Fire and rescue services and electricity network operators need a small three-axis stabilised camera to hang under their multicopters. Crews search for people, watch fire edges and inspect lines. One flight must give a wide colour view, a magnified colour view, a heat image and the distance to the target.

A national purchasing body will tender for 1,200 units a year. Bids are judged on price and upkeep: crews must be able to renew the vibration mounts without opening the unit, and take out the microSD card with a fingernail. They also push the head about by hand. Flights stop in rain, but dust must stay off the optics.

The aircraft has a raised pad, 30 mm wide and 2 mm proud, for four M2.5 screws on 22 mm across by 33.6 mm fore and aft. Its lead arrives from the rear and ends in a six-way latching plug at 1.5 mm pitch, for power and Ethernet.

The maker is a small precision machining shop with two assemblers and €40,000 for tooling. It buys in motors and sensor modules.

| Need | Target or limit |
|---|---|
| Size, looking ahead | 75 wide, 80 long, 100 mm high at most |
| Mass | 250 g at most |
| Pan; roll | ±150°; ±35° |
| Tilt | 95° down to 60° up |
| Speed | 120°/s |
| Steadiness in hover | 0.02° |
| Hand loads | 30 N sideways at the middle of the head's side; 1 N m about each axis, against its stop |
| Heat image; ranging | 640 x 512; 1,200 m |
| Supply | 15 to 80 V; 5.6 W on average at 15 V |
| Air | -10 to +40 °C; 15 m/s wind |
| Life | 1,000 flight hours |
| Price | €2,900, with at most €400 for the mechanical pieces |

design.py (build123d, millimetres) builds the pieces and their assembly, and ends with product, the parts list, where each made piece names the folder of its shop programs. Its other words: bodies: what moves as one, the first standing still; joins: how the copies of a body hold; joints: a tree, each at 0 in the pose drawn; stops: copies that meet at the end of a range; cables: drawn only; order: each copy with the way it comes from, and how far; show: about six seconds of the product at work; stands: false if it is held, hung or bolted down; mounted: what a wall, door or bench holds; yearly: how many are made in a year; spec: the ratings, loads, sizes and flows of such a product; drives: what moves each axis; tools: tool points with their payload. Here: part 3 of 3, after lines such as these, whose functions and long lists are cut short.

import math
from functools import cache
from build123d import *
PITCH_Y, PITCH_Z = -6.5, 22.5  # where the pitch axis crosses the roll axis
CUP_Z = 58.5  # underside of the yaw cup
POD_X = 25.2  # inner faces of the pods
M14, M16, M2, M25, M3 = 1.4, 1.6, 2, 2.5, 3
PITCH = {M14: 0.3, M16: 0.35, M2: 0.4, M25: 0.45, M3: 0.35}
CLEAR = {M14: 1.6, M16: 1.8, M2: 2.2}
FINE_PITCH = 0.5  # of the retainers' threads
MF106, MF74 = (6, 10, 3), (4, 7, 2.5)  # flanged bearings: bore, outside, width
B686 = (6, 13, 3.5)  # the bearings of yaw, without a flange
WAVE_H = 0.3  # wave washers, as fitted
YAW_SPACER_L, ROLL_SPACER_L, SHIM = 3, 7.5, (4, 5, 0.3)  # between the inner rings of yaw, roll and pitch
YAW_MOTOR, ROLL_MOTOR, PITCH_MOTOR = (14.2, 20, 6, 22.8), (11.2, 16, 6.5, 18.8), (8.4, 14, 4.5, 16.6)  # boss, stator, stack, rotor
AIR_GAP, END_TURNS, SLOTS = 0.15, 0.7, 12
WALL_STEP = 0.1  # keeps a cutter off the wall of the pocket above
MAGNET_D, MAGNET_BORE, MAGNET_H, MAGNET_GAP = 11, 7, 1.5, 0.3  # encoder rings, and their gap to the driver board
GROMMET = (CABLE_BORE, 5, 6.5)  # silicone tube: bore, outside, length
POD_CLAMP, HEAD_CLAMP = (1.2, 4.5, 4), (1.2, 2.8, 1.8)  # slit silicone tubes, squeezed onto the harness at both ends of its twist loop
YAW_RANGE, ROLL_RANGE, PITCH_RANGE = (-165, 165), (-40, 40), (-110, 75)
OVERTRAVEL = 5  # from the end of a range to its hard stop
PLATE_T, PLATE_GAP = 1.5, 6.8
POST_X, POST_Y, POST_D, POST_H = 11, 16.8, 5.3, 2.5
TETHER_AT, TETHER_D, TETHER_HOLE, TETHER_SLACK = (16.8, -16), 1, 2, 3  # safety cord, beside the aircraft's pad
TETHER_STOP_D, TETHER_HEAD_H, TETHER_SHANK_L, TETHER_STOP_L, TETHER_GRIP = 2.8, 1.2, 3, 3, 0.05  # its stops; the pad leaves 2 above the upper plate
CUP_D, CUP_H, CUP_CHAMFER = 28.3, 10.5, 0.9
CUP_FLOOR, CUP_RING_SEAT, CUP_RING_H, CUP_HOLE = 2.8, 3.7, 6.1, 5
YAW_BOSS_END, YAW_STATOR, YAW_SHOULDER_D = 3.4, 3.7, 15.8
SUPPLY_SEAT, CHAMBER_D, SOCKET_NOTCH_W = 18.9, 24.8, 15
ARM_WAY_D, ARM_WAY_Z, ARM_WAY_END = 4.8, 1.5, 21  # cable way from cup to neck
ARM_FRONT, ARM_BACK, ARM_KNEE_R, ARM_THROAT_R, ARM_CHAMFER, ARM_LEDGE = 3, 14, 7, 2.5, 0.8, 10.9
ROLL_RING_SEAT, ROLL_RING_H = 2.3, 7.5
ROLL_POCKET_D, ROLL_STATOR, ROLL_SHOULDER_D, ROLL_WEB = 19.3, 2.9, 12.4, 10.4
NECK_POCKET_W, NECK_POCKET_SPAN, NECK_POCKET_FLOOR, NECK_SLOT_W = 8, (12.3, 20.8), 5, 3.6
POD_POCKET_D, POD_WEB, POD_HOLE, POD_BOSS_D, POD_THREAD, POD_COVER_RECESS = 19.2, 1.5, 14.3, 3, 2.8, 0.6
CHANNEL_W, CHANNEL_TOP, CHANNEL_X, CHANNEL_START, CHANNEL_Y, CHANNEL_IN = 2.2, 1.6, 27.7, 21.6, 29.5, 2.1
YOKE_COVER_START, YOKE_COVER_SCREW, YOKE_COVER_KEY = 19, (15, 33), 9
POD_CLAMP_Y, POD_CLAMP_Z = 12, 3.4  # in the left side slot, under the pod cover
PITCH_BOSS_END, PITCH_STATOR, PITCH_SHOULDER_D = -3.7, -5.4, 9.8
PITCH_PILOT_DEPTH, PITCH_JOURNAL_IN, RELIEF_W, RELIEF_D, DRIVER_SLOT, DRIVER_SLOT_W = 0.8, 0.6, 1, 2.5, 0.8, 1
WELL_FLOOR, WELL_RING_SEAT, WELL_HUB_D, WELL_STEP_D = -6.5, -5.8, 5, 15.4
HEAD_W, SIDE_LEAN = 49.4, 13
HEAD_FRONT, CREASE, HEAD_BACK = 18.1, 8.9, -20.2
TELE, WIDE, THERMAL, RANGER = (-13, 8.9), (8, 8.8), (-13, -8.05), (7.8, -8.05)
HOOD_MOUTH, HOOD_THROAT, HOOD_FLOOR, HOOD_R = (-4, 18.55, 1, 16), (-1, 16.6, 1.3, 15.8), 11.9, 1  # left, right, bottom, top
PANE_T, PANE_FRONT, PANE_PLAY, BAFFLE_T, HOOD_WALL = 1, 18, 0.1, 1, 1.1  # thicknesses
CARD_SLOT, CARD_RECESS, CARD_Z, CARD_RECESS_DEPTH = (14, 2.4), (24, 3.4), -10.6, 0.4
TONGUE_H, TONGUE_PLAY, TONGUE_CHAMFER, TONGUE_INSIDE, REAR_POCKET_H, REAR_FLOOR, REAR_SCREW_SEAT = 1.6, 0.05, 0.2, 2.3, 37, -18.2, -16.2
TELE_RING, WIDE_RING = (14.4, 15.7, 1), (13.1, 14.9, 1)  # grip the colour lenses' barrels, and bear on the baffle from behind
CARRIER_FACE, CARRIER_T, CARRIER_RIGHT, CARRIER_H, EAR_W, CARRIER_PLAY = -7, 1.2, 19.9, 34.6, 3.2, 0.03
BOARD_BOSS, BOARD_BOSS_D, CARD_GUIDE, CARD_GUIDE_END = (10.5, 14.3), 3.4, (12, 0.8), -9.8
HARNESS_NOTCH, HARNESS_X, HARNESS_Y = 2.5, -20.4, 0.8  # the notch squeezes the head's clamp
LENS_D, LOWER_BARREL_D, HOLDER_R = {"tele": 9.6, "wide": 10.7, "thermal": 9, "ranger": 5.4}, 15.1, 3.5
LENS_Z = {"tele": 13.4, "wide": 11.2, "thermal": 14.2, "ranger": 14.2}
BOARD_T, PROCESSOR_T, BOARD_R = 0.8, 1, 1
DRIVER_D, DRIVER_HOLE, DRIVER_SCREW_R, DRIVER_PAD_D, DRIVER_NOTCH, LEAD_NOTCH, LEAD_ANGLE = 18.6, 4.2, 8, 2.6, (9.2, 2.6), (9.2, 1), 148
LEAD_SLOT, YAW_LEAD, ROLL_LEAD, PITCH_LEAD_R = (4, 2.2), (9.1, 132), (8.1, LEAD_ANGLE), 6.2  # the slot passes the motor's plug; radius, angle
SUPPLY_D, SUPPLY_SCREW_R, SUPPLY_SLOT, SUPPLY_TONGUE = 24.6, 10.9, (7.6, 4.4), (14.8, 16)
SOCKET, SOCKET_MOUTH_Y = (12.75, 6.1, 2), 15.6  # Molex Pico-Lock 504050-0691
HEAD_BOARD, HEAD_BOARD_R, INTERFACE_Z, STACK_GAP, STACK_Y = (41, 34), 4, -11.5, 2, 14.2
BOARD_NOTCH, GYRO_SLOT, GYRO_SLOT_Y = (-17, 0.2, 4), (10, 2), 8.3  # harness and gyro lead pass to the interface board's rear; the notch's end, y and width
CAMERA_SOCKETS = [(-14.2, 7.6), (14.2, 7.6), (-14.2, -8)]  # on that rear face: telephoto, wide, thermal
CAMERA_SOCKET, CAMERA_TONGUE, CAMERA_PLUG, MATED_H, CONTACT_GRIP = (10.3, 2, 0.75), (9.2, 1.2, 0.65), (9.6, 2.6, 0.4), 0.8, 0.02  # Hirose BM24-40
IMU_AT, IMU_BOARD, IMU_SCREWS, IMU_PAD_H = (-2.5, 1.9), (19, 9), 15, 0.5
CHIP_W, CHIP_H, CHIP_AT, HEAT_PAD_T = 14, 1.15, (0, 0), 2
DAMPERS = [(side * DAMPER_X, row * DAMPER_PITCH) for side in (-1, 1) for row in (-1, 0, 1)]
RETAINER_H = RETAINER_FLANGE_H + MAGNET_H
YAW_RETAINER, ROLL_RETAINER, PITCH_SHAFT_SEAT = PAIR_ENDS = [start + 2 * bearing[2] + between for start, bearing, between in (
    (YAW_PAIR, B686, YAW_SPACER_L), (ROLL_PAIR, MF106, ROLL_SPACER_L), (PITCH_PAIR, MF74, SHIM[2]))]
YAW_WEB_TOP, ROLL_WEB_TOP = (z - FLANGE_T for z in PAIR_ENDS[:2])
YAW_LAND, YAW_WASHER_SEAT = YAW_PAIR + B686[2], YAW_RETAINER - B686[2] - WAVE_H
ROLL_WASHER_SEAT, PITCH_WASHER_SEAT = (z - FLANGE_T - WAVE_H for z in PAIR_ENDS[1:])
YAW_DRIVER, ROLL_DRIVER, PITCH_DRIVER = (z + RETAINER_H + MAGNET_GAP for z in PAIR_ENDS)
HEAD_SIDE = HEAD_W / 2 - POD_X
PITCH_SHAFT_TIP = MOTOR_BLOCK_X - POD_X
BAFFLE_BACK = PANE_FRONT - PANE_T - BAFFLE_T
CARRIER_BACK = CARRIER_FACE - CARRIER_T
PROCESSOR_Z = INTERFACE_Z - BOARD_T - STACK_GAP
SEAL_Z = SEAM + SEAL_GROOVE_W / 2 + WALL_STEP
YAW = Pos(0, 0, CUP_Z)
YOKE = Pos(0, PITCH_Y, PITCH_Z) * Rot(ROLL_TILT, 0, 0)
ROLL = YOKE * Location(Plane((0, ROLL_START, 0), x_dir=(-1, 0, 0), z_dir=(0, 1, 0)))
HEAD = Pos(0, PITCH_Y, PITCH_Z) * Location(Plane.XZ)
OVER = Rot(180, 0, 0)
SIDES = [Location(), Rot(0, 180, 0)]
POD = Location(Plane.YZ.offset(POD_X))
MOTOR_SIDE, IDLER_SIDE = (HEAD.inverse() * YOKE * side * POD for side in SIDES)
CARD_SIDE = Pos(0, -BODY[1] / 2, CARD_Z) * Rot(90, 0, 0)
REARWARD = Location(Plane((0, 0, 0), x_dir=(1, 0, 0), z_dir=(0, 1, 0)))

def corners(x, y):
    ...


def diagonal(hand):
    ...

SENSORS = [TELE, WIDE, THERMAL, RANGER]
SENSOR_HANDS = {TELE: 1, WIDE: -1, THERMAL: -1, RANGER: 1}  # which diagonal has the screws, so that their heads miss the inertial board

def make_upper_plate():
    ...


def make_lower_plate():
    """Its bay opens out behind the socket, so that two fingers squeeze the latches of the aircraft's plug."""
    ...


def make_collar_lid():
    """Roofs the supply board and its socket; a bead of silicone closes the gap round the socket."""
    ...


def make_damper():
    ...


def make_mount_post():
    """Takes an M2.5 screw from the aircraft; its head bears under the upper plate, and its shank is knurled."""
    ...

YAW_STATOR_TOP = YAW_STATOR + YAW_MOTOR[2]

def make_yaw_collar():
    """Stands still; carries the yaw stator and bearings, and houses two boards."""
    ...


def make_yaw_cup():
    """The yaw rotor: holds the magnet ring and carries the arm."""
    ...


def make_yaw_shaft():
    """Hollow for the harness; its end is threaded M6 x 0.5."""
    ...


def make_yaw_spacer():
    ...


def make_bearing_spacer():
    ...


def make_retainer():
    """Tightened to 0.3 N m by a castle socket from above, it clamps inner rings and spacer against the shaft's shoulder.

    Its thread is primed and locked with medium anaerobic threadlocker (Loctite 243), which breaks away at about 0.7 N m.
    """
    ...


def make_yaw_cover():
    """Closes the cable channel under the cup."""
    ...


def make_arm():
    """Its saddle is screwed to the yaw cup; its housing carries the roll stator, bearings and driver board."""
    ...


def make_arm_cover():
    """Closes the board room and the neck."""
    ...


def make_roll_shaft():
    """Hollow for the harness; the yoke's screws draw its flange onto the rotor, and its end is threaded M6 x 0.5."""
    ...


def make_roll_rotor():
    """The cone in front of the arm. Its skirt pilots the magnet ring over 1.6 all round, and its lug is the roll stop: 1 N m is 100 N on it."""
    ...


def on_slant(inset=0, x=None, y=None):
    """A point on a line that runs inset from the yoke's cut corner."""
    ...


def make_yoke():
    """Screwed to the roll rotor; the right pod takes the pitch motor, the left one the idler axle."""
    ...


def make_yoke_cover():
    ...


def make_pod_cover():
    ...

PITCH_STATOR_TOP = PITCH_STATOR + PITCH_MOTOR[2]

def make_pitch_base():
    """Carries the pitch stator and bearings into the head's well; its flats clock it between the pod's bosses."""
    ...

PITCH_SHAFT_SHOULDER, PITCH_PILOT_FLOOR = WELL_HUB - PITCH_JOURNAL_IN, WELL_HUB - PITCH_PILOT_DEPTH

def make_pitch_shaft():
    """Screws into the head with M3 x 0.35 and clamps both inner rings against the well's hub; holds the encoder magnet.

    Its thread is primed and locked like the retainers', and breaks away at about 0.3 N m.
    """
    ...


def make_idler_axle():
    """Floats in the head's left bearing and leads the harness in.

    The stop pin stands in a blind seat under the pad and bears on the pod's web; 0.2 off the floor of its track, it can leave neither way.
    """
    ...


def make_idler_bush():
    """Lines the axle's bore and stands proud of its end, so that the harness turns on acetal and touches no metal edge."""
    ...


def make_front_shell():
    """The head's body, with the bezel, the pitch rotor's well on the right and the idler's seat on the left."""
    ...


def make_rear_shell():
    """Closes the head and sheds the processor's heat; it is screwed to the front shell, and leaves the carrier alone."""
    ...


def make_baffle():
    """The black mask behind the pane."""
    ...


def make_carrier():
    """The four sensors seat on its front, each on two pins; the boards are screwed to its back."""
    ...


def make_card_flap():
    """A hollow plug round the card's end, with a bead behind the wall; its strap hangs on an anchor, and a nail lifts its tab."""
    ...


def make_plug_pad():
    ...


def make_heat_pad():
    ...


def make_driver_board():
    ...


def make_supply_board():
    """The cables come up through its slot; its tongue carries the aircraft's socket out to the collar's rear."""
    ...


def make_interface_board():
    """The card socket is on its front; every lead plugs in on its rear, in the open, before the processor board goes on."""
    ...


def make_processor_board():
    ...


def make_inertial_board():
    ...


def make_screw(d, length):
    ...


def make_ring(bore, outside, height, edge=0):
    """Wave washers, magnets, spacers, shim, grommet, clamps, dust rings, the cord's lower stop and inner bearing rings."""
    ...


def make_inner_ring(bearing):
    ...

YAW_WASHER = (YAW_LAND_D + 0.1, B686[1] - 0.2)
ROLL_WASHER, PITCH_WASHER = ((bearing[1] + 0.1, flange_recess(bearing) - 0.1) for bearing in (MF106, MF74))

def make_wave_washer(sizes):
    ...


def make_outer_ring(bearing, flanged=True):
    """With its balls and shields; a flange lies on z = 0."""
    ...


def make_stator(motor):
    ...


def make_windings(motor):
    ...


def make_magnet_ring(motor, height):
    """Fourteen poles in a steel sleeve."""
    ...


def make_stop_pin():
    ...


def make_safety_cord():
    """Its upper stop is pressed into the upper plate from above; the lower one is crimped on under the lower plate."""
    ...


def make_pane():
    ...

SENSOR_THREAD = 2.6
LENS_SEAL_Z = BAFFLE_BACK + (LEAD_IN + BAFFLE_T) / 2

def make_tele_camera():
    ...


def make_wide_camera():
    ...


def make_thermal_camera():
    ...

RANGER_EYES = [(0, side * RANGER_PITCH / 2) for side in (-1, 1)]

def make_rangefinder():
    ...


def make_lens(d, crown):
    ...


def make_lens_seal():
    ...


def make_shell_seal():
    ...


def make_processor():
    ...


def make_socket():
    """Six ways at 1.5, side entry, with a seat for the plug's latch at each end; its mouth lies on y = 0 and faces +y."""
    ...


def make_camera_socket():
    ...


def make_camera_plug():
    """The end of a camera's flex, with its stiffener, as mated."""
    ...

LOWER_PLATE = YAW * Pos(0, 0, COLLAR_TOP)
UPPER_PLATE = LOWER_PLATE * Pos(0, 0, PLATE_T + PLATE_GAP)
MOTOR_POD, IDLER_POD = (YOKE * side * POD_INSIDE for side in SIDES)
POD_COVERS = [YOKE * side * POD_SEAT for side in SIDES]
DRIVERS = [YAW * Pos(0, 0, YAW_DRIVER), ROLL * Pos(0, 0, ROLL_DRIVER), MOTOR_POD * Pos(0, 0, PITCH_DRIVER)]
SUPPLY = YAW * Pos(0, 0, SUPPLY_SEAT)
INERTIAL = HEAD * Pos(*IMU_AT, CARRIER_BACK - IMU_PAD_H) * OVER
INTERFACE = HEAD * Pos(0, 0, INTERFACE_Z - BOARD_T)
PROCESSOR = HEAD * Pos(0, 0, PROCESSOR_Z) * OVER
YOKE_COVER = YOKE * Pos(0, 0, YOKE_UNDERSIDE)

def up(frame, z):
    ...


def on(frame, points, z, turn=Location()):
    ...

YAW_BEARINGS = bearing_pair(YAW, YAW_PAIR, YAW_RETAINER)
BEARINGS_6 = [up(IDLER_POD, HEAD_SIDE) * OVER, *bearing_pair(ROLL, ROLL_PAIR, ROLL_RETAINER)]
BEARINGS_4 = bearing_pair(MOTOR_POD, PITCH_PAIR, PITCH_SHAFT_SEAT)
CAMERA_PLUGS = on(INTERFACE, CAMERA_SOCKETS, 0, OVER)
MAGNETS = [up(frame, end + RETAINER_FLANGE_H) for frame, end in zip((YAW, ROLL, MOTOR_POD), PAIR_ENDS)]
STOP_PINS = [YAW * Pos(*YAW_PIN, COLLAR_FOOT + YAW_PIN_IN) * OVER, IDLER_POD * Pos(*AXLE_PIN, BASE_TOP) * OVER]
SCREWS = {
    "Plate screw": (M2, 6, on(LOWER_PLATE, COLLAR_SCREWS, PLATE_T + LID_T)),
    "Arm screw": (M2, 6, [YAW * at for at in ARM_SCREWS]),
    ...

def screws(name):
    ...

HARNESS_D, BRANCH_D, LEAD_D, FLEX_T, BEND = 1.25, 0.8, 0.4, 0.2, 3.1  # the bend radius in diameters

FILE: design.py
HARNESS_WAY, ROLL_WAY, PITCH_WAY, YAW_WAY, CABLE_GAP = -0.85, 0.22, 1.06, 1.9, 0.02  # side by side, in x
BORE_Y, ROLL_BORE_Y, CHANNEL_Z, KNEE, DIP, CREST_Z, CREST_Y = -0.7, -0.4, 0.75, (27, 1.05), (9.3, 12.6), 16.7, 6.7
HARNESS_SOCKET, LOOM_SOCKET, BUS_SOCKET_Y, MOTOR_SOCKET_R, SOCKET_H = (-5.7, BORE_Y), (1.1, 3.1), -2.7, 6.3, 0.9  # mouths of the sockets
HEAD_SOCKET, RANGER_SOCKET, GYRO_SOCKET_Y = (-16, -0.6), (15.6, -11.9), 6
HARNESS_EXIT, BRANCH_EXIT, SLOT_X, LEAD_RIM = (-0.1, 29.3), (1, CHANNEL_Y), 29, 8.6  # the first two out of the roll shaft
# The harness makes one loose turn in the left pod, about the pitch axis, and then passes the bush: 63 from clamp to clamp
TWIST_LOOP = [(7.6, 0, POD_CLAMP_Z), (2.3, 9.2, 4.4), (-10, -1.3, 5), (-0.7, -10.3, 3.8), (4, -3.5, 5.7), (-0.6, 1.2, 3)]
HARNESS_Z = 1.3  # the corner of its bend into the head
FLEX_X, FLEX_Y, FLEX_Z = 15, 17.6, -9.3  # where the sensors' leads pass round the interface board's edge
ANCHOR_BEAD, NECK_ANCHOR_SPAN = 0.4, (10.2, NECK_POCKET_SPAN[0])


def course(*runs):
    """A cable's corners, each with its body; a run is a body, a frame and points in that frame."""
    return [(body, (frame * Pos(at)).position) for body, frame, *places in runs for at in places]


def cable(d, *runs):
    """A cable along its corners, each rounded to the bend radius."""
    points = course(*runs)
    ways = [(b - a).normalized() for (_, a), (_, b) in zip(points, points[1:])]
    through = [(*points[0], ways[0])]
    for (body, corner), before, after in zip(points[1:], ways, ways[1:]):
        tangent = BEND * d * math.tan(math.radians(before.get_angle(after)) / 2)
        through += [(body, corner - before * tangent, before), (body, corner + after * tangent, after)]
    through.append((*points[-1], ways[-1]))
    return {"d": d, "finish": "black rubber", "through": [[body, [round(v, 3) for v in at], [round(v, 3) for v in way]] for body, at, way in through]}


def socket_level(board):
    return board + BOARD_T + SOCKET_H


SUPPLY_LEVEL, YAW_LEVEL, ROLL_LEVEL, PITCH_LEVEL = map(socket_level, (SUPPLY_SEAT, YAW_DRIVER, ROLL_DRIVER, PITCH_DRIVER))
HEAD_LEVEL, GYRO_LEVEL = (face - BOARD_T - SOCKET_H for face in (INTERFACE_Z, CARRIER_BACK - IMU_PAD_H))


def down_the_arm(x, socket):
    """From the supply board through the yaw shaft, under the cup, down the neck and over the roll driver."""
    return [("base", YAW, (*socket, SUPPLY_LEVEL), (x, BORE_Y, SUPPLY_LEVEL)), ("yaw", YAW, (x, BORE_Y, CHANNEL_Z), (x, *KNEE)),
            ("yaw", ROLL, (-x, *DIP), (-x, CREST_Y, CREST_Z))]


def along_the_yoke(side, x, exit_at, slot):
    """Through the roll shaft and the yoke's channel into the slot behind a pod cover."""
    bends = [on_slant(CHANNEL_IN, y=exit_at[1]), on_slant(CHANNEL_IN, x=CHANNEL_X + 0.1)]
    return [("yaw", ROLL, (-x, ROLL_BORE_Y, CREST_Z)), ("roll", YOKE, (*exit_at, 0), *[(side * u, v, 0) for u, v in bends], (side * slot, YOKE_COVER_START, 0))]


def motor_leads(body, frame, way_up, start, turn, board, stagger=0):
    """Three wires from the windings through the web and the board's notch to the driver's socket; where they run sideways, their bends are staggered."""
    notch, socket = (LEAD_RIM, LEAD_ANGLE), (MOTOR_SOCKET_R, LEAD_ANGLE)
    steps = [(way_up, start, 0), (way_up, turn, stagger), (notch, board - 0.4, stagger), (notch, socket_level(board), 0), (socket, socket_level(board), 0)]
    return [cable(LEAD_D, *[(body, frame * Rot(0, 0, angle), (r, i * (LEAD_D + CABLE_GAP), z - i * drop)) for (r, angle), z, drop in steps]) for i in (-1, 0, 1)]


def round_the_edge(sensor, socket):
    """A sensor's lead: through the carrier, round the nearer long edge of the interface board, and to its plug on the rear."""
    (x, y), (end_x, end_y) = sensor, socket
    side, edge = math.copysign(FLEX_X, x), math.copysign(FLEX_Y, y)
    places = [(x, y, CARRIER_FACE), (x, y, FLEX_Z), (side, y * 1.3, FLEX_Z), (side, edge, FLEX_Z), (side, edge, HEAD_LEVEL), (end_x, end_y, HEAD_LEVEL)]
    return cable(FLEX_T, ("pitch", HEAD, *places))


HARNESS, PITCH_TAIL, ROLL_TAIL = (down_the_arm(x, socket) for x, socket in (
    (HARNESS_WAY, HARNESS_SOCKET), (PITCH_WAY, (PITCH_WAY, LOOM_SOCKET[1])), (ROLL_WAY, (ROLL_WAY, LOOM_SOCKET[1]))))
YAW_TAIL = [("base", YAW, (YAW_WAY, LOOM_SOCKET[1], SUPPLY_LEVEL), (YAW_WAY, 1.6, SUPPLY_LEVEL), (YAW_WAY, -1.2, YAW_LEVEL), (YAW_WAY, BUS_SOCKET_Y, YAW_LEVEL))]

CABLES = [
    cable(HARNESS_D, *HARNESS, *along_the_yoke(-1, HARNESS_WAY, HARNESS_EXIT, POD_X + POD_CLAMP_Z), ("roll", YOKE * SIDES[1] * POD, *TWIST_LOOP),
          ("pitch", HEAD, (HARNESS_X, HARNESS_Y, HARNESS_Z), (HARNESS_X, HARNESS_Y, HEAD_LEVEL), (*HEAD_SOCKET, HEAD_LEVEL))),
    cable(BRANCH_D, *PITCH_TAIL, *along_the_yoke(1, PITCH_WAY, BRANCH_EXIT, SLOT_X),
          ("roll", MOTOR_POD, *[(x, y, PITCH_LEVEL + 0.25) for x, y in ((5.2, -5.2), (5.2, 3), (0, 3))], (0, BUS_SOCKET_Y, PITCH_LEVEL))),
    cable(BRANCH_D, *ROLL_TAIL, ("yaw", ROLL, (-ROLL_WAY, BUS_SOCKET_Y, ROLL_LEVEL))),
    cable(BRANCH_D, *YAW_TAIL),
    *motor_leads("base", YAW, YAW_LEAD, YAW_STATOR_TOP + END_TURNS, YAW_WEB_TOP + 0.2, YAW_DRIVER, 0.2),
    *motor_leads("yaw", ROLL, (ROLL_LEAD[0] - 0.6, LEAD_ANGLE), ROLL_STATOR + ROLL_MOTOR[2] + 0.3, ROLL_WEB_TOP + 0.4, ROLL_DRIVER),
    *motor_leads("roll", MOTOR_POD, (PITCH_LEAD_R + 0.45, LEAD_ANGLE), PITCH_STATOR_TOP + 0.3, POD_WEB + 0.3, PITCH_DRIVER),
    *[round_the_edge(at, (x, y + math.copysign(CAMERA_PLUG[1] / 2, y))) for at, (x, y) in zip(SENSORS, CAMERA_SOCKETS)],
    round_the_edge(RANGER, RANGER_SOCKET),
    cable(LEAD_D, ("pitch", HEAD, *[(IMU_AT[0], y, z) for y, z in ((GYRO_SOCKET_Y, GYRO_LEVEL), (GYRO_SLOT_Y, GYRO_LEVEL), (GYRO_SLOT_Y, HEAD_LEVEL), (GYRO_SOCKET_Y, HEAD_LEVEL))])),
]


def cable_room(frame, d, runs):
    """The room that a length of cable takes, in a frame."""
    with BuildPart() as room:
        with BuildLine() as path:
            FilletPolyline(*[(frame.inverse() * Pos(at)).position for _, at in course(*runs)], radius=BEND * d)
        with BuildSketch(Plane(path.wire() @ 0, z_dir=path.wire() % 0)):
            Circle(d / 2)
        sweep(path=path.wire())
    return room.part


THROUGH_YAW = [(HARNESS_D, HARNESS), (BRANCH_D, PITCH_TAIL), (BRANCH_D, ROLL_TAIL)]


@cache
def make_collar_anchor():
    """Silicone that sets round the cables in the supply board's slot: yaw twists them below it, and never at their plugs."""
    with BuildPart() as anchor:
        with BuildSketch(Plane.XY.offset(SUPPLY_SEAT)):
            SlotOverall(*SUPPLY_SLOT)
        extrude(amount=BOARD_T + ANCHOR_BEAD)
        for d, runs in [*THROUGH_YAW, (BRANCH_D, YAW_TAIL)]:
            add(cable_room(YAW, d, runs), mode=Mode.SUBTRACT)
    return anchor.part


@cache
def make_neck_anchor():
    """The same in the arm's cable slot, where the twist of yaw ends and that of roll begins."""
    start, end = NECK_ANCHOR_SPAN
    with BuildPart() as anchor:
        with Locations((0, start, ROLL_WEB_TOP)):
            Box(NECK_SLOT_W, end - start, ARM_BACK - ROLL_WEB_TOP - WALL_STEP, align=(Align.CENTER, Align.MIN, Align.MIN))
        for d, runs in THROUGH_YAW:
            add(cable_room(ROLL, d, runs), mode=Mode.SUBTRACT)
    return anchor.part


if __name__ == "__main__":
    assembly = Compound(children=[
        UPPER_PLATE * make_upper_plate(),  # Upper plate-1
        LOWER_PLATE * make_lower_plate(),  # Lower plate-1
        up(LOWER_PLATE, PLATE_T) * make_collar_lid(),  # Collar lid-1
        *[at * make_damper() for at in on(UPPER_PLATE, DAMPERS, -PLATE_GAP / 2)],  # Damper
        *[at * make_mount_post() for at in on(UPPER_PLATE, corners(POST_X, POST_Y), 0)],  # Mount post
        UPPER_PLATE * Pos(*TETHER_AT, PLATE_T) * make_safety_cord(),  # Safety cord-1
        LOWER_PLATE * Pos(*TETHER_AT, -TETHER_SLACK - TETHER_STOP_L) * make_ring(TETHER_D - TETHER_GRIP, TETHER_STOP_D, TETHER_STOP_L),  # Cord stop-1
        YAW * make_yaw_collar(),  # Yaw collar-1
        YAW * make_yaw_cup(),  # Yaw cup-1
        YAW * make_yaw_shaft(),  # Yaw shaft-1
        up(YAW, YAW_RETAINER) * make_retainer(),  # Yaw retainer-1
        YAW * make_yaw_cover(),  # Yaw cover-1
        up(YAW, YAW_STATOR) * make_stator(YAW_MOTOR),  # Yaw stator-1
        up(YAW, YAW_STATOR) * make_windings(YAW_MOTOR),  # Yaw windings-1
        up(YAW, CUP_RING_SEAT) * make_magnet_ring(YAW_MOTOR, CUP_RING_H),  # Yaw magnet ring-1
        up(YAW, YAW_WASHER_SEAT) * make_wave_washer(YAW_WASHER),  # Yaw wave washer-1
        SUPPLY * make_supply_board(),  # Supply board-1
        SUPPLY * Pos(0, SOCKET_MOUTH_Y, BOARD_T) * make_socket(),  # Aircraft socket-1
        *[at * make_driver_board() for at in DRIVERS],  # Driver board
        ROLL * make_arm(),  # Arm-1
        ROLL * make_arm_cover(),  # Arm cover-1
        ROLL * make_roll_rotor(),  # Roll rotor-1
        ROLL * make_roll_shaft(),  # Roll shaft-1
        up(ROLL, ROLL_RETAINER) * make_retainer(),  # Roll retainer-1
        up(ROLL, ROLL_STATOR) * make_stator(ROLL_MOTOR),  # Roll stator-1
        up(ROLL, ROLL_STATOR) * make_windings(ROLL_MOTOR),  # Roll windings-1
        up(ROLL, ROLL_RING_SEAT) * make_magnet_ring(ROLL_MOTOR, ROLL_RING_H),  # Roll magnet ring-1
        up(ROLL, ROLL_WASHER_SEAT) * make_wave_washer(ROLL_WASHER),  # Roll wave washer-1
        YOKE * make_yoke(),  # Yoke-1
        YOKE_COVER * make_yoke_cover(),  # Yoke cover-1
        *[at * make_pod_cover() for at in POD_COVERS],  # Pod cover
        MOTOR_POD * make_pitch_base(),  # Pitch base-1
        MOTOR_POD * make_pitch_shaft(),  # Pitch shaft-1
        IDLER_POD * make_idler_axle(),  # Idler axle-1
        IDLER_POD * make_idler_bush(),  # Idler bush-1
        up(MOTOR_POD, PITCH_STATOR) * make_stator(PITCH_MOTOR),  # Pitch stator-1
        up(MOTOR_POD, PITCH_STATOR) * make_windings(PITCH_MOTOR),  # Pitch windings-1
        up(MOTOR_POD, WELL_RING_SEAT) * make_magnet_ring(PITCH_MOTOR, HEAD_SIDE - WELL_RING_SEAT),  # Pitch magnet ring-1
        up(MOTOR_POD, PITCH_WASHER_SEAT) * make_wave_washer(PITCH_WASHER),  # Pitch wave washer-1
        up(BEARINGS_4[0], MF74[2]) * make_ring(*SHIM),  # Pitch shim-1
        *[at * make_outer_ring(B686, False) for at in YAW_BEARINGS],  # 686 outer ring
        *[at * make_inner_ring(B686) for at in YAW_BEARINGS],  # 686 inner ring
        up(YAW_BEARINGS[0], B686[2]) * make_yaw_spacer(),  # Yaw spacer-1
        *[at * make_outer_ring(MF106) for at in BEARINGS_6],  # MF106 outer ring
        *[at * make_inner_ring(MF106) for at in BEARINGS_6],  # MF106 inner ring
        up(BEARINGS_6[1], MF106[2]) * make_bearing_spacer(),  # Bearing spacer-1
        *[at * make_outer_ring(MF74) for at in BEARINGS_4],  # MF74 outer ring
        *[at * make_inner_ring(MF74) for at in BEARINGS_4],  # MF74 inner ring
        *[at * make_ring(MAGNET_BORE, MAGNET_D, MAGNET_H, 0.15) for at in MAGNETS],  # Encoder magnet
        *[at * make_stop_pin() for at in STOP_PINS],  # Stop pin
        YAW * Pos(0, CUP_D / 2, ARM_WAY_Z) * REARWARD * make_ring(*GROMMET),  # Harness grommet-1
        YAW * make_collar_anchor(),  # Collar anchor-1
        ROLL * make_neck_anchor(),  # Neck anchor-1
        YOKE * Pos(-POD_X - POD_CLAMP_Z, POD_CLAMP_Y, 0) * REARWARD * make_ring(*POD_CLAMP),  # Pod clamp-1
        HEAD * Pos(HARNESS_X, HARNESS_Y, CARRIER_FACE) * OVER * make_ring(*HEAD_CLAMP),  # Head clamp-1
        HEAD * make_front_shell(),  # Front shell-1
        HEAD * make_rear_shell(),  # Rear shell-1
        up(HEAD, SEAL_Z) * make_shell_seal(),  # Shell seal-1
        HEAD * make_baffle(),  # Baffle-1
        up(HEAD, PANE_FRONT - PANE_T) * make_pane(),  # Pane-1
        HEAD * CARD_SIDE * Pos(0, 0, -CARD_RECESS_DEPTH) * make_card_flap(),  # Card flap-1
        HEAD * make_carrier(),  # Carrier-1
        HEAD * Pos(TELE) * make_tele_camera(),  # Tele camera-1
        HEAD * Pos(*TELE, LENS_Z["tele"]) * make_lens(LENS_D["tele"], 0.9),  # Tele lens-1
        HEAD * Pos(WIDE) * make_wide_camera(),  # Wide camera-1
        HEAD * Pos(*WIDE, LENS_Z["wide"]) * make_lens(LENS_D["wide"], 1.5),  # Wide lens-1
        HEAD * Pos(THERMAL) * make_thermal_camera(),  # Thermal camera-1
        HEAD * Pos(*THERMAL, LENS_Z["thermal"]) * make_lens(LENS_D["thermal"], 1.1),  # Thermal lens-1
        HEAD * Pos(RANGER) * make_rangefinder(),  # Rangefinder-1
        *[at * make_lens(LENS_D["ranger"], 0.8) for at in on(HEAD * Pos(RANGER), RANGER_EYES, LENS_Z["ranger"])],  # Rangefinder lens
        *[at * make_lens_seal() for at in on(HEAD, [THERMAL, RANGER], LENS_SEAL_Z)],  # Lens seal
        HEAD * Pos(*TELE, BAFFLE_BACK - TELE_RING[2]) * make_ring(*TELE_RING),  # Tele ring-1
        HEAD * Pos(*WIDE, HOOD_FLOOR - HOOD_WALL - WIDE_RING[2]) * make_ring(*WIDE_RING),  # Wide ring-1
        INERTIAL * make_inertial_board(),  # Inertial board-1
        INTERFACE * make_interface_board(),  # Interface board-1
        *[at * make_camera_socket() for at in CAMERA_PLUGS],  # Camera socket
        *[at * make_camera_plug() for at in CAMERA_PLUGS],  # Camera plug
        *[at * make_plug_pad() for at in on(HEAD, CAMERA_SOCKETS, PROCESSOR_Z)],  # Plug pad
        *[at * make_ring(CLEAR[M16], 3, STACK_GAP) for at in on(HEAD, corners(*BOARD_BOSS), PROCESSOR_Z)],  # Board spacer
        PROCESSOR * make_processor_board(),  # Processor board-1
        PROCESSOR * Pos(*CHIP_AT, PROCESSOR_T) * make_processor(),  # Processor-1
        HEAD * Pos(*CHIP_AT, REAR_FLOOR) * make_heat_pad(),  # Heat pad-1
        *screws("Plate screw"),  # Plate screw
        *screws("Arm screw"),  # Arm screw
        *screws("Shaft screw"),  # Shaft screw
        *screws("Yoke screw"),  # Yoke screw
        *screws("Carrier screw"),  # Carrier screw
        *screws("Shell screw"),  # Shell screw
        *screws("Sensor screw"),  # Sensor screw
        *screws("Stack screw"),  # Stack screw
        *screws("Board screw"),  # Board screw
        *screws("Pitch board screw"),  # Pitch board screw
        *screws("Gyro screw"),  # Gyro screw
        *screws("Base screw"),  # Base screw
        *screws("Cover screw"),  # Cover screw
    ])


# ================================================================ product
def copies(name, first=1, last=None):
    return [f"{name}-{i}" for i in range(first, (last or first) + 1)]


def made(name, material, finish, **more):
    return {name: {"folder": name.lower().replace(" ", "_"), "material": material, "finish": finish, **more}}


def bought(names, article, material, finish, grams, **more):
    return {name: {"bought": article, "material": material, "finish": finish, "grams": grams, **more} for name in names.split(", ")}


def thread(d, start, end, male=False, pitch=None):
    return {"male": male, "d": d, "pitch": pitch or PITCH[d], "from": list(start), "to": list(end)}


def screw_entry(name):
    """Most of the covers' screws pass through PC-ABS, which anaerobic threadlocker cracks; they all come with a nylon patch."""
    d, length, _ = SCREWS[name]
    lock = "a nylon patch" if name == "Cover screw" else "threadlocker"
    grams = round(0.0079 * make_screw(d, length).volume, 2)
    return bought(name, f"JCIS 10-70 pan head screw M{d:g} x {length:g}, with {lock}", "steel", "blackened steel", grams, threads=[thread(d, (0, 0, 0), (0, 0, -length), True)])


def all_screws(name):
    return copies(name, 1, len(SCREWS[name][2]))


def bearing_entry(name, bearing, grams, kind=None):
    article = f"{kind or f'flanged ball bearing {name}ZZ'}, {bearing[0]} x {bearing[1]} x {bearing[2]}"
    return bought(f"{name} outer ring", article, "steel", "steel", 0.7 * grams) | bought(f"{name} inner ring", article, "steel", "steel", 0.3 * grams)


def rings(name, i):
    return [f"{name} outer ring-{i}", f"{name} inner ring-{i}"]


def motor_entry(name, motor, watts, iron, copper, rotor):
    article = f"frameless brushless gimbal motor {motor[1]} x {motor[2]}, 22 ohm, 12 V {watts} W"
    return (bought(f"{name} stator", article + ", wound stator", "steel", "dark grey steel", iron)
            | bought(f"{name} windings", article + ", wound stator", "copper", "copper", copper)
            | bought(f"{name} magnet ring", article + ", rotor ring", "steel", "steel", rotor))


def shaft_entry(name, retainer):
    return made(name, STAINLESS, "stainless steel", threads=[thread(MF106[0], (0, 0, retainer + RETAINER_H), (0, 0, retainer - FINE_PITCH), True, FINE_PITCH)])


def retainer_entry(name):
    return made(name, "brass C360", "brass", folder="retainer", threads=[thread(MF106[0], (0, 0, RETAINER_H), (0, 0, 0), pitch=FINE_PITCH)])


def washer_entry(name, washer, strip, free, newtons):
    sizes = f"{washer[0]:g} x {washer[1]:g} x {strip}"
    return bought(f"{name} wave washer", f"wave washer {sizes}, three waves, {free} high when free, {newtons} N at {WAVE_H}", "spring steel", "steel", 0.02)


def sensor_entry(name, at, article, grams, glass, lens_grams=0.3, finish="#26282c plastic"):
    holes = [thread(M16, (x, y, CARRIER_FACE), (x, y, CARRIER_FACE + SENSOR_THREAD)) for x, y in diagonal(SENSOR_HANDS[at])]
    return (bought(name, article, "aluminium", finish, grams, threads=holes)
            | bought(name.replace(" camera", "") + " lens", article, "glass", glass, lens_grams))


def put(names, way=None, travel=30):
    return {"put": names if isinstance(names, list) else [names], **({"from": list(way), "travel": travel} if way else {})}


def poured(name):
    return {"put": [name], "in_place": "poured"}


def along(frame, sign=1):
    return [round(sign * v, 4) for v in Plane(frame).z_dir]


ANODISED, BLACK, PLATED = "#4b4d55 aluminium", "#1c1c1e plastic", "nickel"
AL6061, AL7075, STAINLESS = "aluminium 6061-T6", "aluminium 7075-T6", "stainless steel 303"
ABOVE, BELOW, FRONT, REAR, RIGHT, LEFT = (0, 0, 1), (0, 0, -1), (0, -1, 0), (0, 1, 0), (1, 0, 0), (-1, 0, 0)
ROLL_REAR, ROLL_FRONT, UNDER_YOKE = along(ROLL), along(ROLL, -1), along(YOKE, -1)
PITCH_CENTRE = [0, PITCH_Y, PITCH_Z]
WELL_THREAD = [(MOTOR_SIDE * Pos(0, 0, z)).position for z in (PITCH_PILOT_FLOOR, PITCH_SHAFT_TIP)]

product = {
    "name": "Three-axis gimbal camera with four sensors",
    "yearly": 1200,
    "pieces": {
        **made("Upper plate", "aluminium 5052-H32", "#8e8f92 aluminium"),
        **made("Lower plate", "aluminium 5052-H32", "#8e8f92 aluminium"),
        **made("Collar lid", "aluminium 5052-H32", "#8e8f92 aluminium"),
        **made("Damper", "silicone", "black rubber"),
        **made("Mount post", "brass C360", PLATED, threads=[thread(M25, (0, 0, PLATE_T), (0, 0, -POST_H))]),
        **made("Yaw collar", AL6061, ANODISED),
        **made("Yaw cup", AL6061, ANODISED),
        **shaft_entry("Yaw shaft", YAW_RETAINER),
        **retainer_entry("Yaw retainer"),
        **made("Yaw spacer", STAINLESS, "stainless steel"),
        **made("Bearing spacer", STAINLESS, "stainless steel"),
        **made("Yaw cover", "PC-ABS", "#2a2b2f plastic"),
        **made("Arm", AL6061, ANODISED),
        **made("Arm cover", "PC-ABS", "#2a2b2f plastic"),
        **made("Roll rotor", AL7075, ANODISED),
        **shaft_entry("Roll shaft", ROLL_RETAINER),
        **retainer_entry("Roll retainer"),
        **made("Yoke", AL6061, ANODISED),
        **made("Yoke cover", "PC-ABS", "#2a2b2f plastic"),
        **made("Pod cover", AL6061, ANODISED),
        **made("Pitch base", AL7075, "aluminium"),
        **made("Pitch shaft", STAINLESS, "stainless steel", threads=[thread(M3, (0, 0, PITCH_SHAFT_TIP), (0, 0, PITCH_SHAFT_SHOULDER - RELIEF_W), True)]),
        **made("Idler axle", AL7075, "aluminium"),
        **made("Idler bush", "acetal (POM)", "white plastic"),
        **made("Front shell", AL6061, ANODISED, threads=[thread(M3, *[[round(v, 2) for v in end] for end in WELL_THREAD])]),
        **made("Rear shell", AL6061, ANODISED),
        **made("Baffle", "PC-ABS", BLACK),
        **made("Carrier", AL6061, "black aluminium"),
        **made("Card flap", "silicone", "black rubber"),
        **{k: v for name in ("Supply", "Driver", "Interface", "Processor", "Inertial") for k, v in made(f"{name} board", "FR4", "green plastic").items()},
        # Motor constants 12.6, 8.8 and 6.4 mN m a root watt, at 35 % fill; peak torque takes 4.9, 5.2 and 4.8 W, of the 5.9 W that 12 V drives into 22 ohm
        **motor_entry("Yaw", YAW_MOTOR, 1.2, 4.2, 1.8, 3.9),
        **motor_entry("Roll", ROLL_MOTOR, 1.3, 3, 1.2, 3.9),
        **motor_entry("Pitch", PITCH_MOTOR, 1.2, 1.9, 0.9, 2.2),
        **bearing_entry("686", B686, 1.8, "open ball bearing 618/6, greased, 440 N static"),
        **bearing_entry("MF106", MF106, 0.75),
        **bearing_entry("MF74", MF74, 0.35),
        **washer_entry("Yaw", YAW_WASHER, 0.15, 0.6, 3.9),
        **washer_entry("Roll", ROLL_WASHER, 0.15, 0.6, 4.3),
        **washer_entry("Pitch", PITCH_WASHER, 0.1, 0.55, 3),
        **bought("Pitch shim", "shim ring 4 x 5 x 0.3", "steel", "steel", 0.02),
        # At the angle sensor 78 mT across the ring and 23 along it; the gap is fixed, and the chip trims the ellipse out
        **bought("Encoder magnet", "ring magnet 11 x 7 x 1.5, NdFeB N42, magnetised across", "steel", "nickel", 0.63),
        **bought("Stop pin", "dowel pin ISO 8734 1.5 x 4, hardened", "steel", "steel", 0.06),
        **bought("Safety cord", "stainless steel wire rope 1, 7 x 7, with a flanged stop swaged on", "steel", "steel", 0.2),
        **bought("Cord stop", "crimp stop for wire rope 1, 2.8 x 3, nickel-plated copper", "copper", PLATED, 0.15),
        **bought("Harness grommet", "silicone tube 4 x 5, cut to 6.5", "silicone", "black rubber", 0.05),
        **bought("Pod clamp", "silicone tube 1.2 x 4.5, cut to 4 and slit", "silicone", "black rubber", 0.07),
        **bought("Head clamp", "silicone tube 1.2 x 2.8, cut to 1.8 and slit", "silicone", "black rubber", 0.01),
        **bought("Collar anchor", "RTV silicone for electronics, neutral cure, a bead", "silicone", "grey rubber", 0.04),
        **bought("Neck anchor", "RTV silicone for electronics, neutral cure, a drop", "silicone", "grey rubber", 0.02),
        **bought("Camera socket", "board socket Hirose BM24-40DS/2-0.35V", "PA6", BLACK, 0.02),
        **bought("Camera plug", "plug Hirose BM24-40DP/2-0.35V on its stiffener, as the camera's flex ends", "PA6", BLACK, 0.04),
        **bought("Plug pad", "foam pad 9.6 x 2.6 x 1.2, microcellular urethane, self-adhesive", "foam", "black rubber", 0.01),
        **bought("Aircraft socket", "latching socket Molex Pico-Lock 504050-0691, 150 V 2 A", "PA6", "#e8e2d0 plastic", 0.2),
        **bought("Processor", "video processor with its memory in the package, ball grid 14 x 14, 2 W", "bakelite", BLACK, 0.5),
        **bought("Heat pad", "thermal gap pad 14 x 14 x 2, acrylic, self-adhesive", "rubber", "grey rubber", 0.55),
        **bought("Board spacer", "spacer 3 x 1.8 x 2", "brass", "brass", 0.08),
        **bought("Pane", "cover glass 46.2 x 35.5 x 1, toughened and coated", "glass", "clear", 2.9),
        **bought("Shell seal", "O-ring 50 x 0.8, silicone", "silicone", "black rubber", 0.09),
        **bought("Lens seal", "O-ring 13.5 x 1, silicone", "silicone", "black rubber", 0.04),
        **bought("Tele ring", "square-cut ring 14.4 x 15.7 x 1, silicone", "silicone", "black rubber", 0.04),
        **bought("Wide ring", "square-cut ring 13.1 x 14.9 x 1, silicone", "silicone", "black rubber", 0.05),
        **sensor_entry("Tele camera", TELE, "camera module, 48 MP, 25 mm f/2.4, 3.3 V 0.5 W", 13.7, "#1d2b33 plastic"),
        **sensor_entry("Wide camera", WIDE, "camera module, 48 MP, 5.4 mm f/2.6, 3.3 V 0.5 W", 8.7, "#1d2b33 plastic"),
        **sensor_entry("Thermal camera", THERMAL, "thermal camera core, 640 x 512, 11 mm f/1.0, 3.3 V 0.5 W", 18.7, "#6b7450 steel"),
        **sensor_entry("Rangefinder", RANGER, "laser rangefinder module, 905 nm, 1200 m, 3.3 V 0.4 W", 9.9, "#1c3550 plastic", 0.06, "#44464c plastic"),
        **{k: v for name in SCREWS for k, v in screw_entry(name).items()},
    },
    "bodies": {
        "base": ["Upper plate-1", "Lower plate-1", "Yaw collar-1"],
        "yaw": ["Yaw cup-1", "Yaw shaft-1", "Yaw retainer-1", "Yaw cover-1", "Yaw magnet ring-1", "Yaw spacer-1", *copies("686 inner ring", 1, 2), "Encoder magnet-1",
                "Arm-1", "Arm cover-1", "Roll stator-1", "Roll windings-1", *copies("MF106 outer ring", 2, 3), "Roll wave washer-1", "Harness grommet-1", "Driver board-2",
                "Neck anchor-1", *all_screws("Shaft screw"), *all_screws("Arm screw"), *copies("Board screw", 3, 4), *copies("Cover screw", 1, 4)],
        "roll": ["Roll rotor-1", "Roll shaft-1", "Roll retainer-1", "Roll magnet ring-1", "Bearing spacer-1", *copies("MF106 inner ring", 1, 3), "Encoder magnet-2",
                 "Yoke-1", "Yoke cover-1", *copies("Pod cover", 1, 2), "Pitch base-1", "Idler axle-1", "Pitch stator-1", "Pitch windings-1",
                 *copies("MF74 outer ring", 1, 2), "Pitch wave washer-1", "Stop pin-2", "Driver board-3", "Idler bush-1", "Pod clamp-1",
                 *all_screws("Yoke screw"), *all_screws("Base screw"), *all_screws("Pitch board screw"), *copies("Cover screw", 5, 10)],
        "pitch": ["Front shell-1", "Rear shell-1", "Shell seal-1", "Baffle-1", "Pane-1", "Card flap-1", "Carrier-1", "Pitch shaft-1", "Pitch magnet ring-1",
                  "Pitch shim-1", *copies("MF74 inner ring", 1, 2), "MF106 outer ring-1", "Encoder magnet-3", "Head clamp-1",
                  *copies("Camera socket", 1, 3), *copies("Camera plug", 1, 3), *copies("Plug pad", 1, 3),
                  "Tele camera-1", "Tele lens-1", "Wide camera-1", "Wide lens-1", "Thermal camera-1", "Thermal lens-1", "Rangefinder-1",
                  *copies("Rangefinder lens", 1, 2), *copies("Lens seal", 1, 2), "Tele ring-1", "Wide ring-1", "Inertial board-1", "Interface board-1", *copies("Board spacer", 1, 4),
                  "Processor board-1", "Processor-1", "Heat pad-1", *all_screws("Carrier screw"), *all_screws("Shell screw"), *all_screws("Sensor screw"),
                  *all_screws("Stack screw"), *all_screws("Gyro screw")],
    },
    "joins": [
        *[[post, "Upper plate-1", "press"] for post in copies("Mount post", 1, 4)],
        ["Safety cord-1", "Upper plate-1", "press"],
        ["Cord stop-1", "Safety cord-1", "press"],
        *[[f"{name} stator-1", host, "glue"] for name, host in (("Yaw", "Yaw collar-1"), ("Roll", "Arm-1"), ("Pitch", "Pitch base-1"))],
        *[[f"{name} magnet ring-1", host, "glue"] for name, host in (("Yaw", "Yaw cup-1"), ("Roll", "Roll rotor-1"), ("Pitch", "Front shell-1"))],
        *[[f"Encoder magnet-{i}", host, "glue"] for i, host in enumerate(("Yaw retainer-1", "Roll retainer-1", "Pitch shaft-1"), 1)],
        # Threadlocker on the three threads that hold the axes together
        *[[nut, host, "glue"] for nut, host in (("Yaw retainer-1", "Yaw shaft-1"), ("Roll retainer-1", "Roll shaft-1"), ("Pitch shaft-1", "Front shell-1"))],
        *[[f"Stop pin-{i}", host, "glue"] for i, host in ((1, "Yaw collar-1"), (2, "Idler axle-1"), (2, "Yoke-1"))],
        *[[ring, "Yaw collar-1", "glue"] for ring in copies("686 outer ring", 1, 2)],
        *[[f"MF106 outer ring-{i}", host, "glue"] for i, host in enumerate(("Front shell-1", "Arm-1", "Arm-1"), 1)],
        *[[ring, "Pitch base-1", "glue"] for ring in copies("MF74 outer ring", 1, 2)],
        ["Harness grommet-1", "Arm-1", "press"],
        ["Idler bush-1", "Idler axle-1", "press"],
        ["Collar anchor-1", "Supply board-1", "glue"],
        ["Neck anchor-1", "Arm-1", "glue"],
        *[[socket, "Interface board-1", "solder"] for socket in copies("Camera socket", 1, 3)],
        *[[plug, socket, "press"] for plug, socket in zip(copies("Camera plug", 1, 3), copies("Camera socket", 1, 3))],
        *[[pad, "Processor board-1", "glue"] for pad in copies("Plug pad", 1, 3)],
        ["Baffle-1", "Front shell-1", "glue"],
        ["Pane-1", "Baffle-1", "glue"],
        ["Card flap-1", "Front shell-1", "press"],
        ["Tele ring-1", "Tele camera-1", "press"],
        ["Wide ring-1", "Wide camera-1", "press"],
        ["Aircraft socket-1", "Supply board-1", "solder"],
        ["Processor-1", "Processor board-1", "solder"],
        ["Heat pad-1", "Processor-1", "glue"],
    ],
    "joints": [
        {"name": "yaw", "type": "hinge", "on": "base", "moves": "yaw", "at": [0, 0, CUP_Z + YAW_STATOR], "axis": list(ABOVE), "range": list(YAW_RANGE)},
        {"name": "roll", "type": "hinge", "on": "yaw", "moves": "roll", "at": PITCH_CENTRE, "axis": ROLL_REAR, "range": list(ROLL_RANGE)},
        {"name": "pitch", "type": "hinge", "on": "roll", "moves": "pitch", "at": PITCH_CENTRE, "axis": list(LEFT), "range": list(PITCH_RANGE)},
    ],
    "stops": [{"joint": joint, "at": end + way * OVERTRAVEL, "between": meeting} for joint, ends, meeting in (
        ("yaw", YAW_RANGE, ["Yaw cup-1", "Stop pin-1"]), ("roll", ROLL_RANGE, ["Roll rotor-1", "Arm-1"]), ("pitch", PITCH_RANGE, ["Front shell-1", "Stop pin-2"]))
        for end, way in zip(ends, (-1, 1))],
    "drives": [{"joint": name.lower(), "by": [f"{name} stator-1", f"{name} magnet ring-1"], "rated": rated, "peak": 2 * rated, "speed": 120, "brake": False}
               for name, rated in (("Yaw", 0.014), ("Roll", 0.01), ("Pitch", 0.007))],
    "tools": [{"on": "Front shell-1", "at": [0, PITCH_Y - HEAD_FRONT, PITCH_Z], "payload_kg": 0}],

    # Rails: the aircraft gives 15 to 80 V at the aircraft socket, behind which lie a 1.5 A fuse, a reverse diode and a suppressor; 0.4 A at 15 V, 0.95 A at most.
    #   A 150 V transistor then lets the converter's input up slowly, and cuts it off above 87 V: a 130 V surge leaves 94 V on its 100 V parts.
    #   The aircraft also switches the supply, and there is no stop button.
    #   12 V, 1 A: step-down converter on the supply board. The head takes 0.37 A, and the drivers 0.35 A with all motors at rated torque;
    #   one motor at its peak takes 0.46 A at most, and the controller keeps their sum under 0.6 A.
    #   3.3 V, 0.1 A: a regulator on each driver board, for its controller and angle sensor.
    #   3.3 V, 1 A: step-down converter on the interface board, for the sensors, Ethernet, card, gyro and stabilising controller.
    #   0.9 V, 3 A; 1.8 V, 1.1 V and 3.3 V, 1 A each: step-down converters on the processor board, which start in this order.
    # Loop: gyro, controller on the interface board, servo bus, drivers, motors. The video processor only sends it the operator's aim.
    # Cable 1, harness: supply board to interface board; 12 V, ground, two Ethernet pairs and the servo bus. All seven wires are AWG 32, of stranded
    #   high-strength copper alloy in a PTFE wrap, in JST 08SUR-32S plugs (0.5 A). Pitch twists it over 63, and yaw over 55, between clamps.
    # Cables 2 to 4, the tails of the motor loom: supply board to the pitch, roll and yaw drivers, with 12 V and the servo bus, on AWG 32.
    # Cables 5 to 13, phase leads of AWG 32, 0.4 A rms at most: yaw, roll and pitch windings to the bridge of their driver.
    # The encoders are chips on the drivers, beside the ring magnets; the motors have no brakes, and there is no fan.
    # Cables 14 to 17, flexes: telephoto, wide and thermal camera and rangefinder to the interface board. Cable 18: gyro to the same.
    # Harness, loom and motors come finished and tested, with a plug at each end that passes every bore on its way.
    "cables": CABLES,
    "order": [
        put("Yaw collar-1"),
        put("Stop pin-1", BELOW), put(["Yaw stator-1", "Yaw windings-1"], BELOW), put(rings("686", 1), BELOW),
        {"group": "yaw rotor", "steps": [put("Yaw cup-1"), put("Yaw shaft-1", ABOVE), put(all_screws("Shaft screw"), BELOW), put("Yaw magnet ring-1", ABOVE)]},
        put("@yaw rotor", BELOW), put("Yaw spacer-1", ABOVE), put("Yaw wave washer-1", ABOVE), put(rings("686", 2), ABOVE),
        put("Yaw retainer-1", ABOVE), put("Encoder magnet-1", ABOVE), put("Driver board-1", ABOVE), put(copies("Board screw", 1, 2), ABOVE),
        {"group": "arm", "steps": [
            put("Arm-1"), put("Harness grommet-1", FRONT), put(["Roll stator-1", "Roll windings-1"], ROLL_FRONT), put(rings("MF106", 2), ROLL_FRONT),
            {"group": "roll rotor", "steps": [put("Roll rotor-1"), put("Roll shaft-1", ROLL_REAR), put("Roll magnet ring-1", ROLL_REAR),
                                              put("Yoke-1", ROLL_FRONT), put(all_screws("Yoke screw"), ROLL_FRONT, 60)]},
            put("@roll rotor", ROLL_FRONT), put("Bearing spacer-1", ROLL_REAR), put("Roll wave washer-1", ROLL_REAR), put(rings("MF106", 3), ROLL_REAR),
            put("Roll retainer-1", ROLL_REAR), put("Encoder magnet-2", ROLL_REAR), put("Driver board-2", ROLL_REAR), put(copies("Board screw", 3, 4), ROLL_REAR),
            # The head is closed with the harness plugged in, and out through the idler bearing
            {"group": "head", "steps": [
                put("Front shell-1"), put("Pitch magnet ring-1", RIGHT), put(rings("MF106", 1), LEFT),
                {"group": "sensors", "steps": [
                    put("Carrier-1"), put(["Tele camera-1", "Tele lens-1"], FRONT), put(["Wide camera-1", "Wide lens-1"], FRONT),
                    put(["Thermal camera-1", "Thermal lens-1"], FRONT), put(["Rangefinder-1", *copies("Rangefinder lens", 1, 2)], FRONT),
                    put(all_screws("Sensor screw"), REAR), put(copies("Lens seal", 1, 2), FRONT), put("Tele ring-1", FRONT), put("Wide ring-1", FRONT), put("Inertial board-1", REAR), put(all_screws("Gyro screw"), REAR),
                    {"group": "interface", "steps": [put("Interface board-1"), put(copies("Camera socket", 1, 3), REAR)]},
                    # All six leads are plugged in on the open rear face; the processor board then backs the cameras' plugs
                    put("@interface", REAR), put(copies("Camera plug", 1, 3), REAR), put("Head clamp-1", LEFT), put(copies("Board spacer", 1, 4), REAR),
                    {"group": "processor", "steps": [put("Processor board-1"), put("Processor-1", REAR), put(copies("Plug pad", 1, 3), FRONT)]},
                    put("@processor", REAR), put(all_screws("Stack screw"), REAR)]},
                put("@sensors", REAR, 45), put(all_screws("Carrier screw"), REAR), put("Heat pad-1", REAR),
                {"group": "lid", "steps": [put("Rear shell-1"), put("Shell seal-1", FRONT)]},
                put("@lid", REAR), put(all_screws("Shell screw"), REAR), put("Baffle-1", FRONT), put("Pane-1", FRONT), put("Card flap-1", BELOW)]},
            # The harness is led through the left pod first, and lies in its groove while the head's leaning sides enter the yoke
            {"group": "idler", "steps": [put("Idler axle-1"), put("Idler bush-1", LEFT), put("Stop pin-2", RIGHT)]},
            put("@head", UNDER_YOKE, 60), put("@idler", LEFT), put(copies("Base screw", 3, 4), LEFT),
            {"group": "pitch stator", "steps": [put("Pitch base-1"), put(["Pitch stator-1", "Pitch windings-1"], LEFT), put(rings("MF74", 1), LEFT)]},
            put("@pitch stator", RIGHT), put(copies("Base screw", 1, 2), RIGHT), put("Pitch shim-1", RIGHT), put("Pitch wave washer-1", RIGHT), put(rings("MF74", 2), RIGHT),
            put("Pitch shaft-1", RIGHT), put("Encoder magnet-3", RIGHT), put("Driver board-3", RIGHT), put(all_screws("Pitch board screw"), RIGHT),
            # Harness and loom are laid in the open channels with both joints at mid-travel; their plugs pass each straight bore lengthwise
            # The harness's plug enters the roll shaft from the front, and its cable then drops through the two gaps into the channel
            put("Yoke cover-1", UNDER_YOKE), put(copies("Cover screw", 5, 6), UNDER_YOKE),
            put("Pod cover-1", along(POD_COVERS[0])), put(copies("Cover screw", 7, 8), along(POD_COVERS[0])),
            # The harness gets its loose turn in the left pod, and the slit clamp is pushed over it into its seat
            put("Pod clamp-1", LEFT), put("Pod cover-2", along(POD_COVERS[1])), put(copies("Cover screw", 9, 10), along(POD_COVERS[1]))]},
        # With the arm lying beside it, the cables go through the yaw shaft and are covered; the arm then slides home along them
        put("Yaw cover-1", BELOW), put(copies("Cover screw", 1, 2), BELOW),
        put("@arm", REAR, 60), put(all_screws("Arm screw"), REAR), poured("Neck anchor-1"), put("Arm cover-1", ROLL_REAR), put(copies("Cover screw", 3, 4), ROLL_REAR),
        {"group": "supply", "steps": [put("Supply board-1"), put("Aircraft socket-1", ABOVE)]},
        put("@supply", ABOVE), put(copies("Board screw", 5, 7), ABOVE), poured("Collar anchor-1"),
        put("Lower plate-1", ABOVE), put("Collar lid-1", ABOVE), put(all_screws("Plate screw"), ABOVE), put(copies("Damper", 1, 6), ABOVE),
        {"group": "mount", "steps": [put("Upper plate-1"), put(copies("Mount post", 1, 4), BELOW), put("Safety cord-1", ABOVE)]},
        put("@mount", ABOVE), put("Cord stop-1", BELOW, 20),
    ],
    "show": [
        {"move": {"yaw": -70, "pitch": -30}, "seconds": 1.2},
        {"move": {"yaw": 110, "pitch": -45}, "seconds": 1.8},
        {"move": {"yaw": 0, "pitch": -90}, "seconds": 1.2},
        {"move": {"pitch": 20, "roll": 30}, "seconds": 1.2},
        {"move": {"pitch": 0, "roll": -30}, "seconds": 0.8},
        {"move": {"roll": 0}, "seconds": 0.5},
    ],
    "stands": False,
    "mounted": ["Upper plate-1", *copies("Mount post", 1, 4)],
    # The seals keep dust from the optics; the idler's bore and the joints' gaps stay open, so no ingress rating is stated.
    # The loads are a hand that pushes the head, or turns it against its stops.
    "spec": {"size": [65.5, 68.6, 90.4], "grams": 210, "volts": 15, "watts": 5.6, "mates": [["Mount post-1", "M2.5"]],
             "loads": [{"on": "Front shell-1", "newtons": 30, "way": list(RIGHT), "at": [-HEAD_W / 2, PITCH_Y, PITCH_Z]},
                       *[{"joint": joint, "newton_metres": 1} for joint in ("yaw", "roll", "pitch")]]},
}
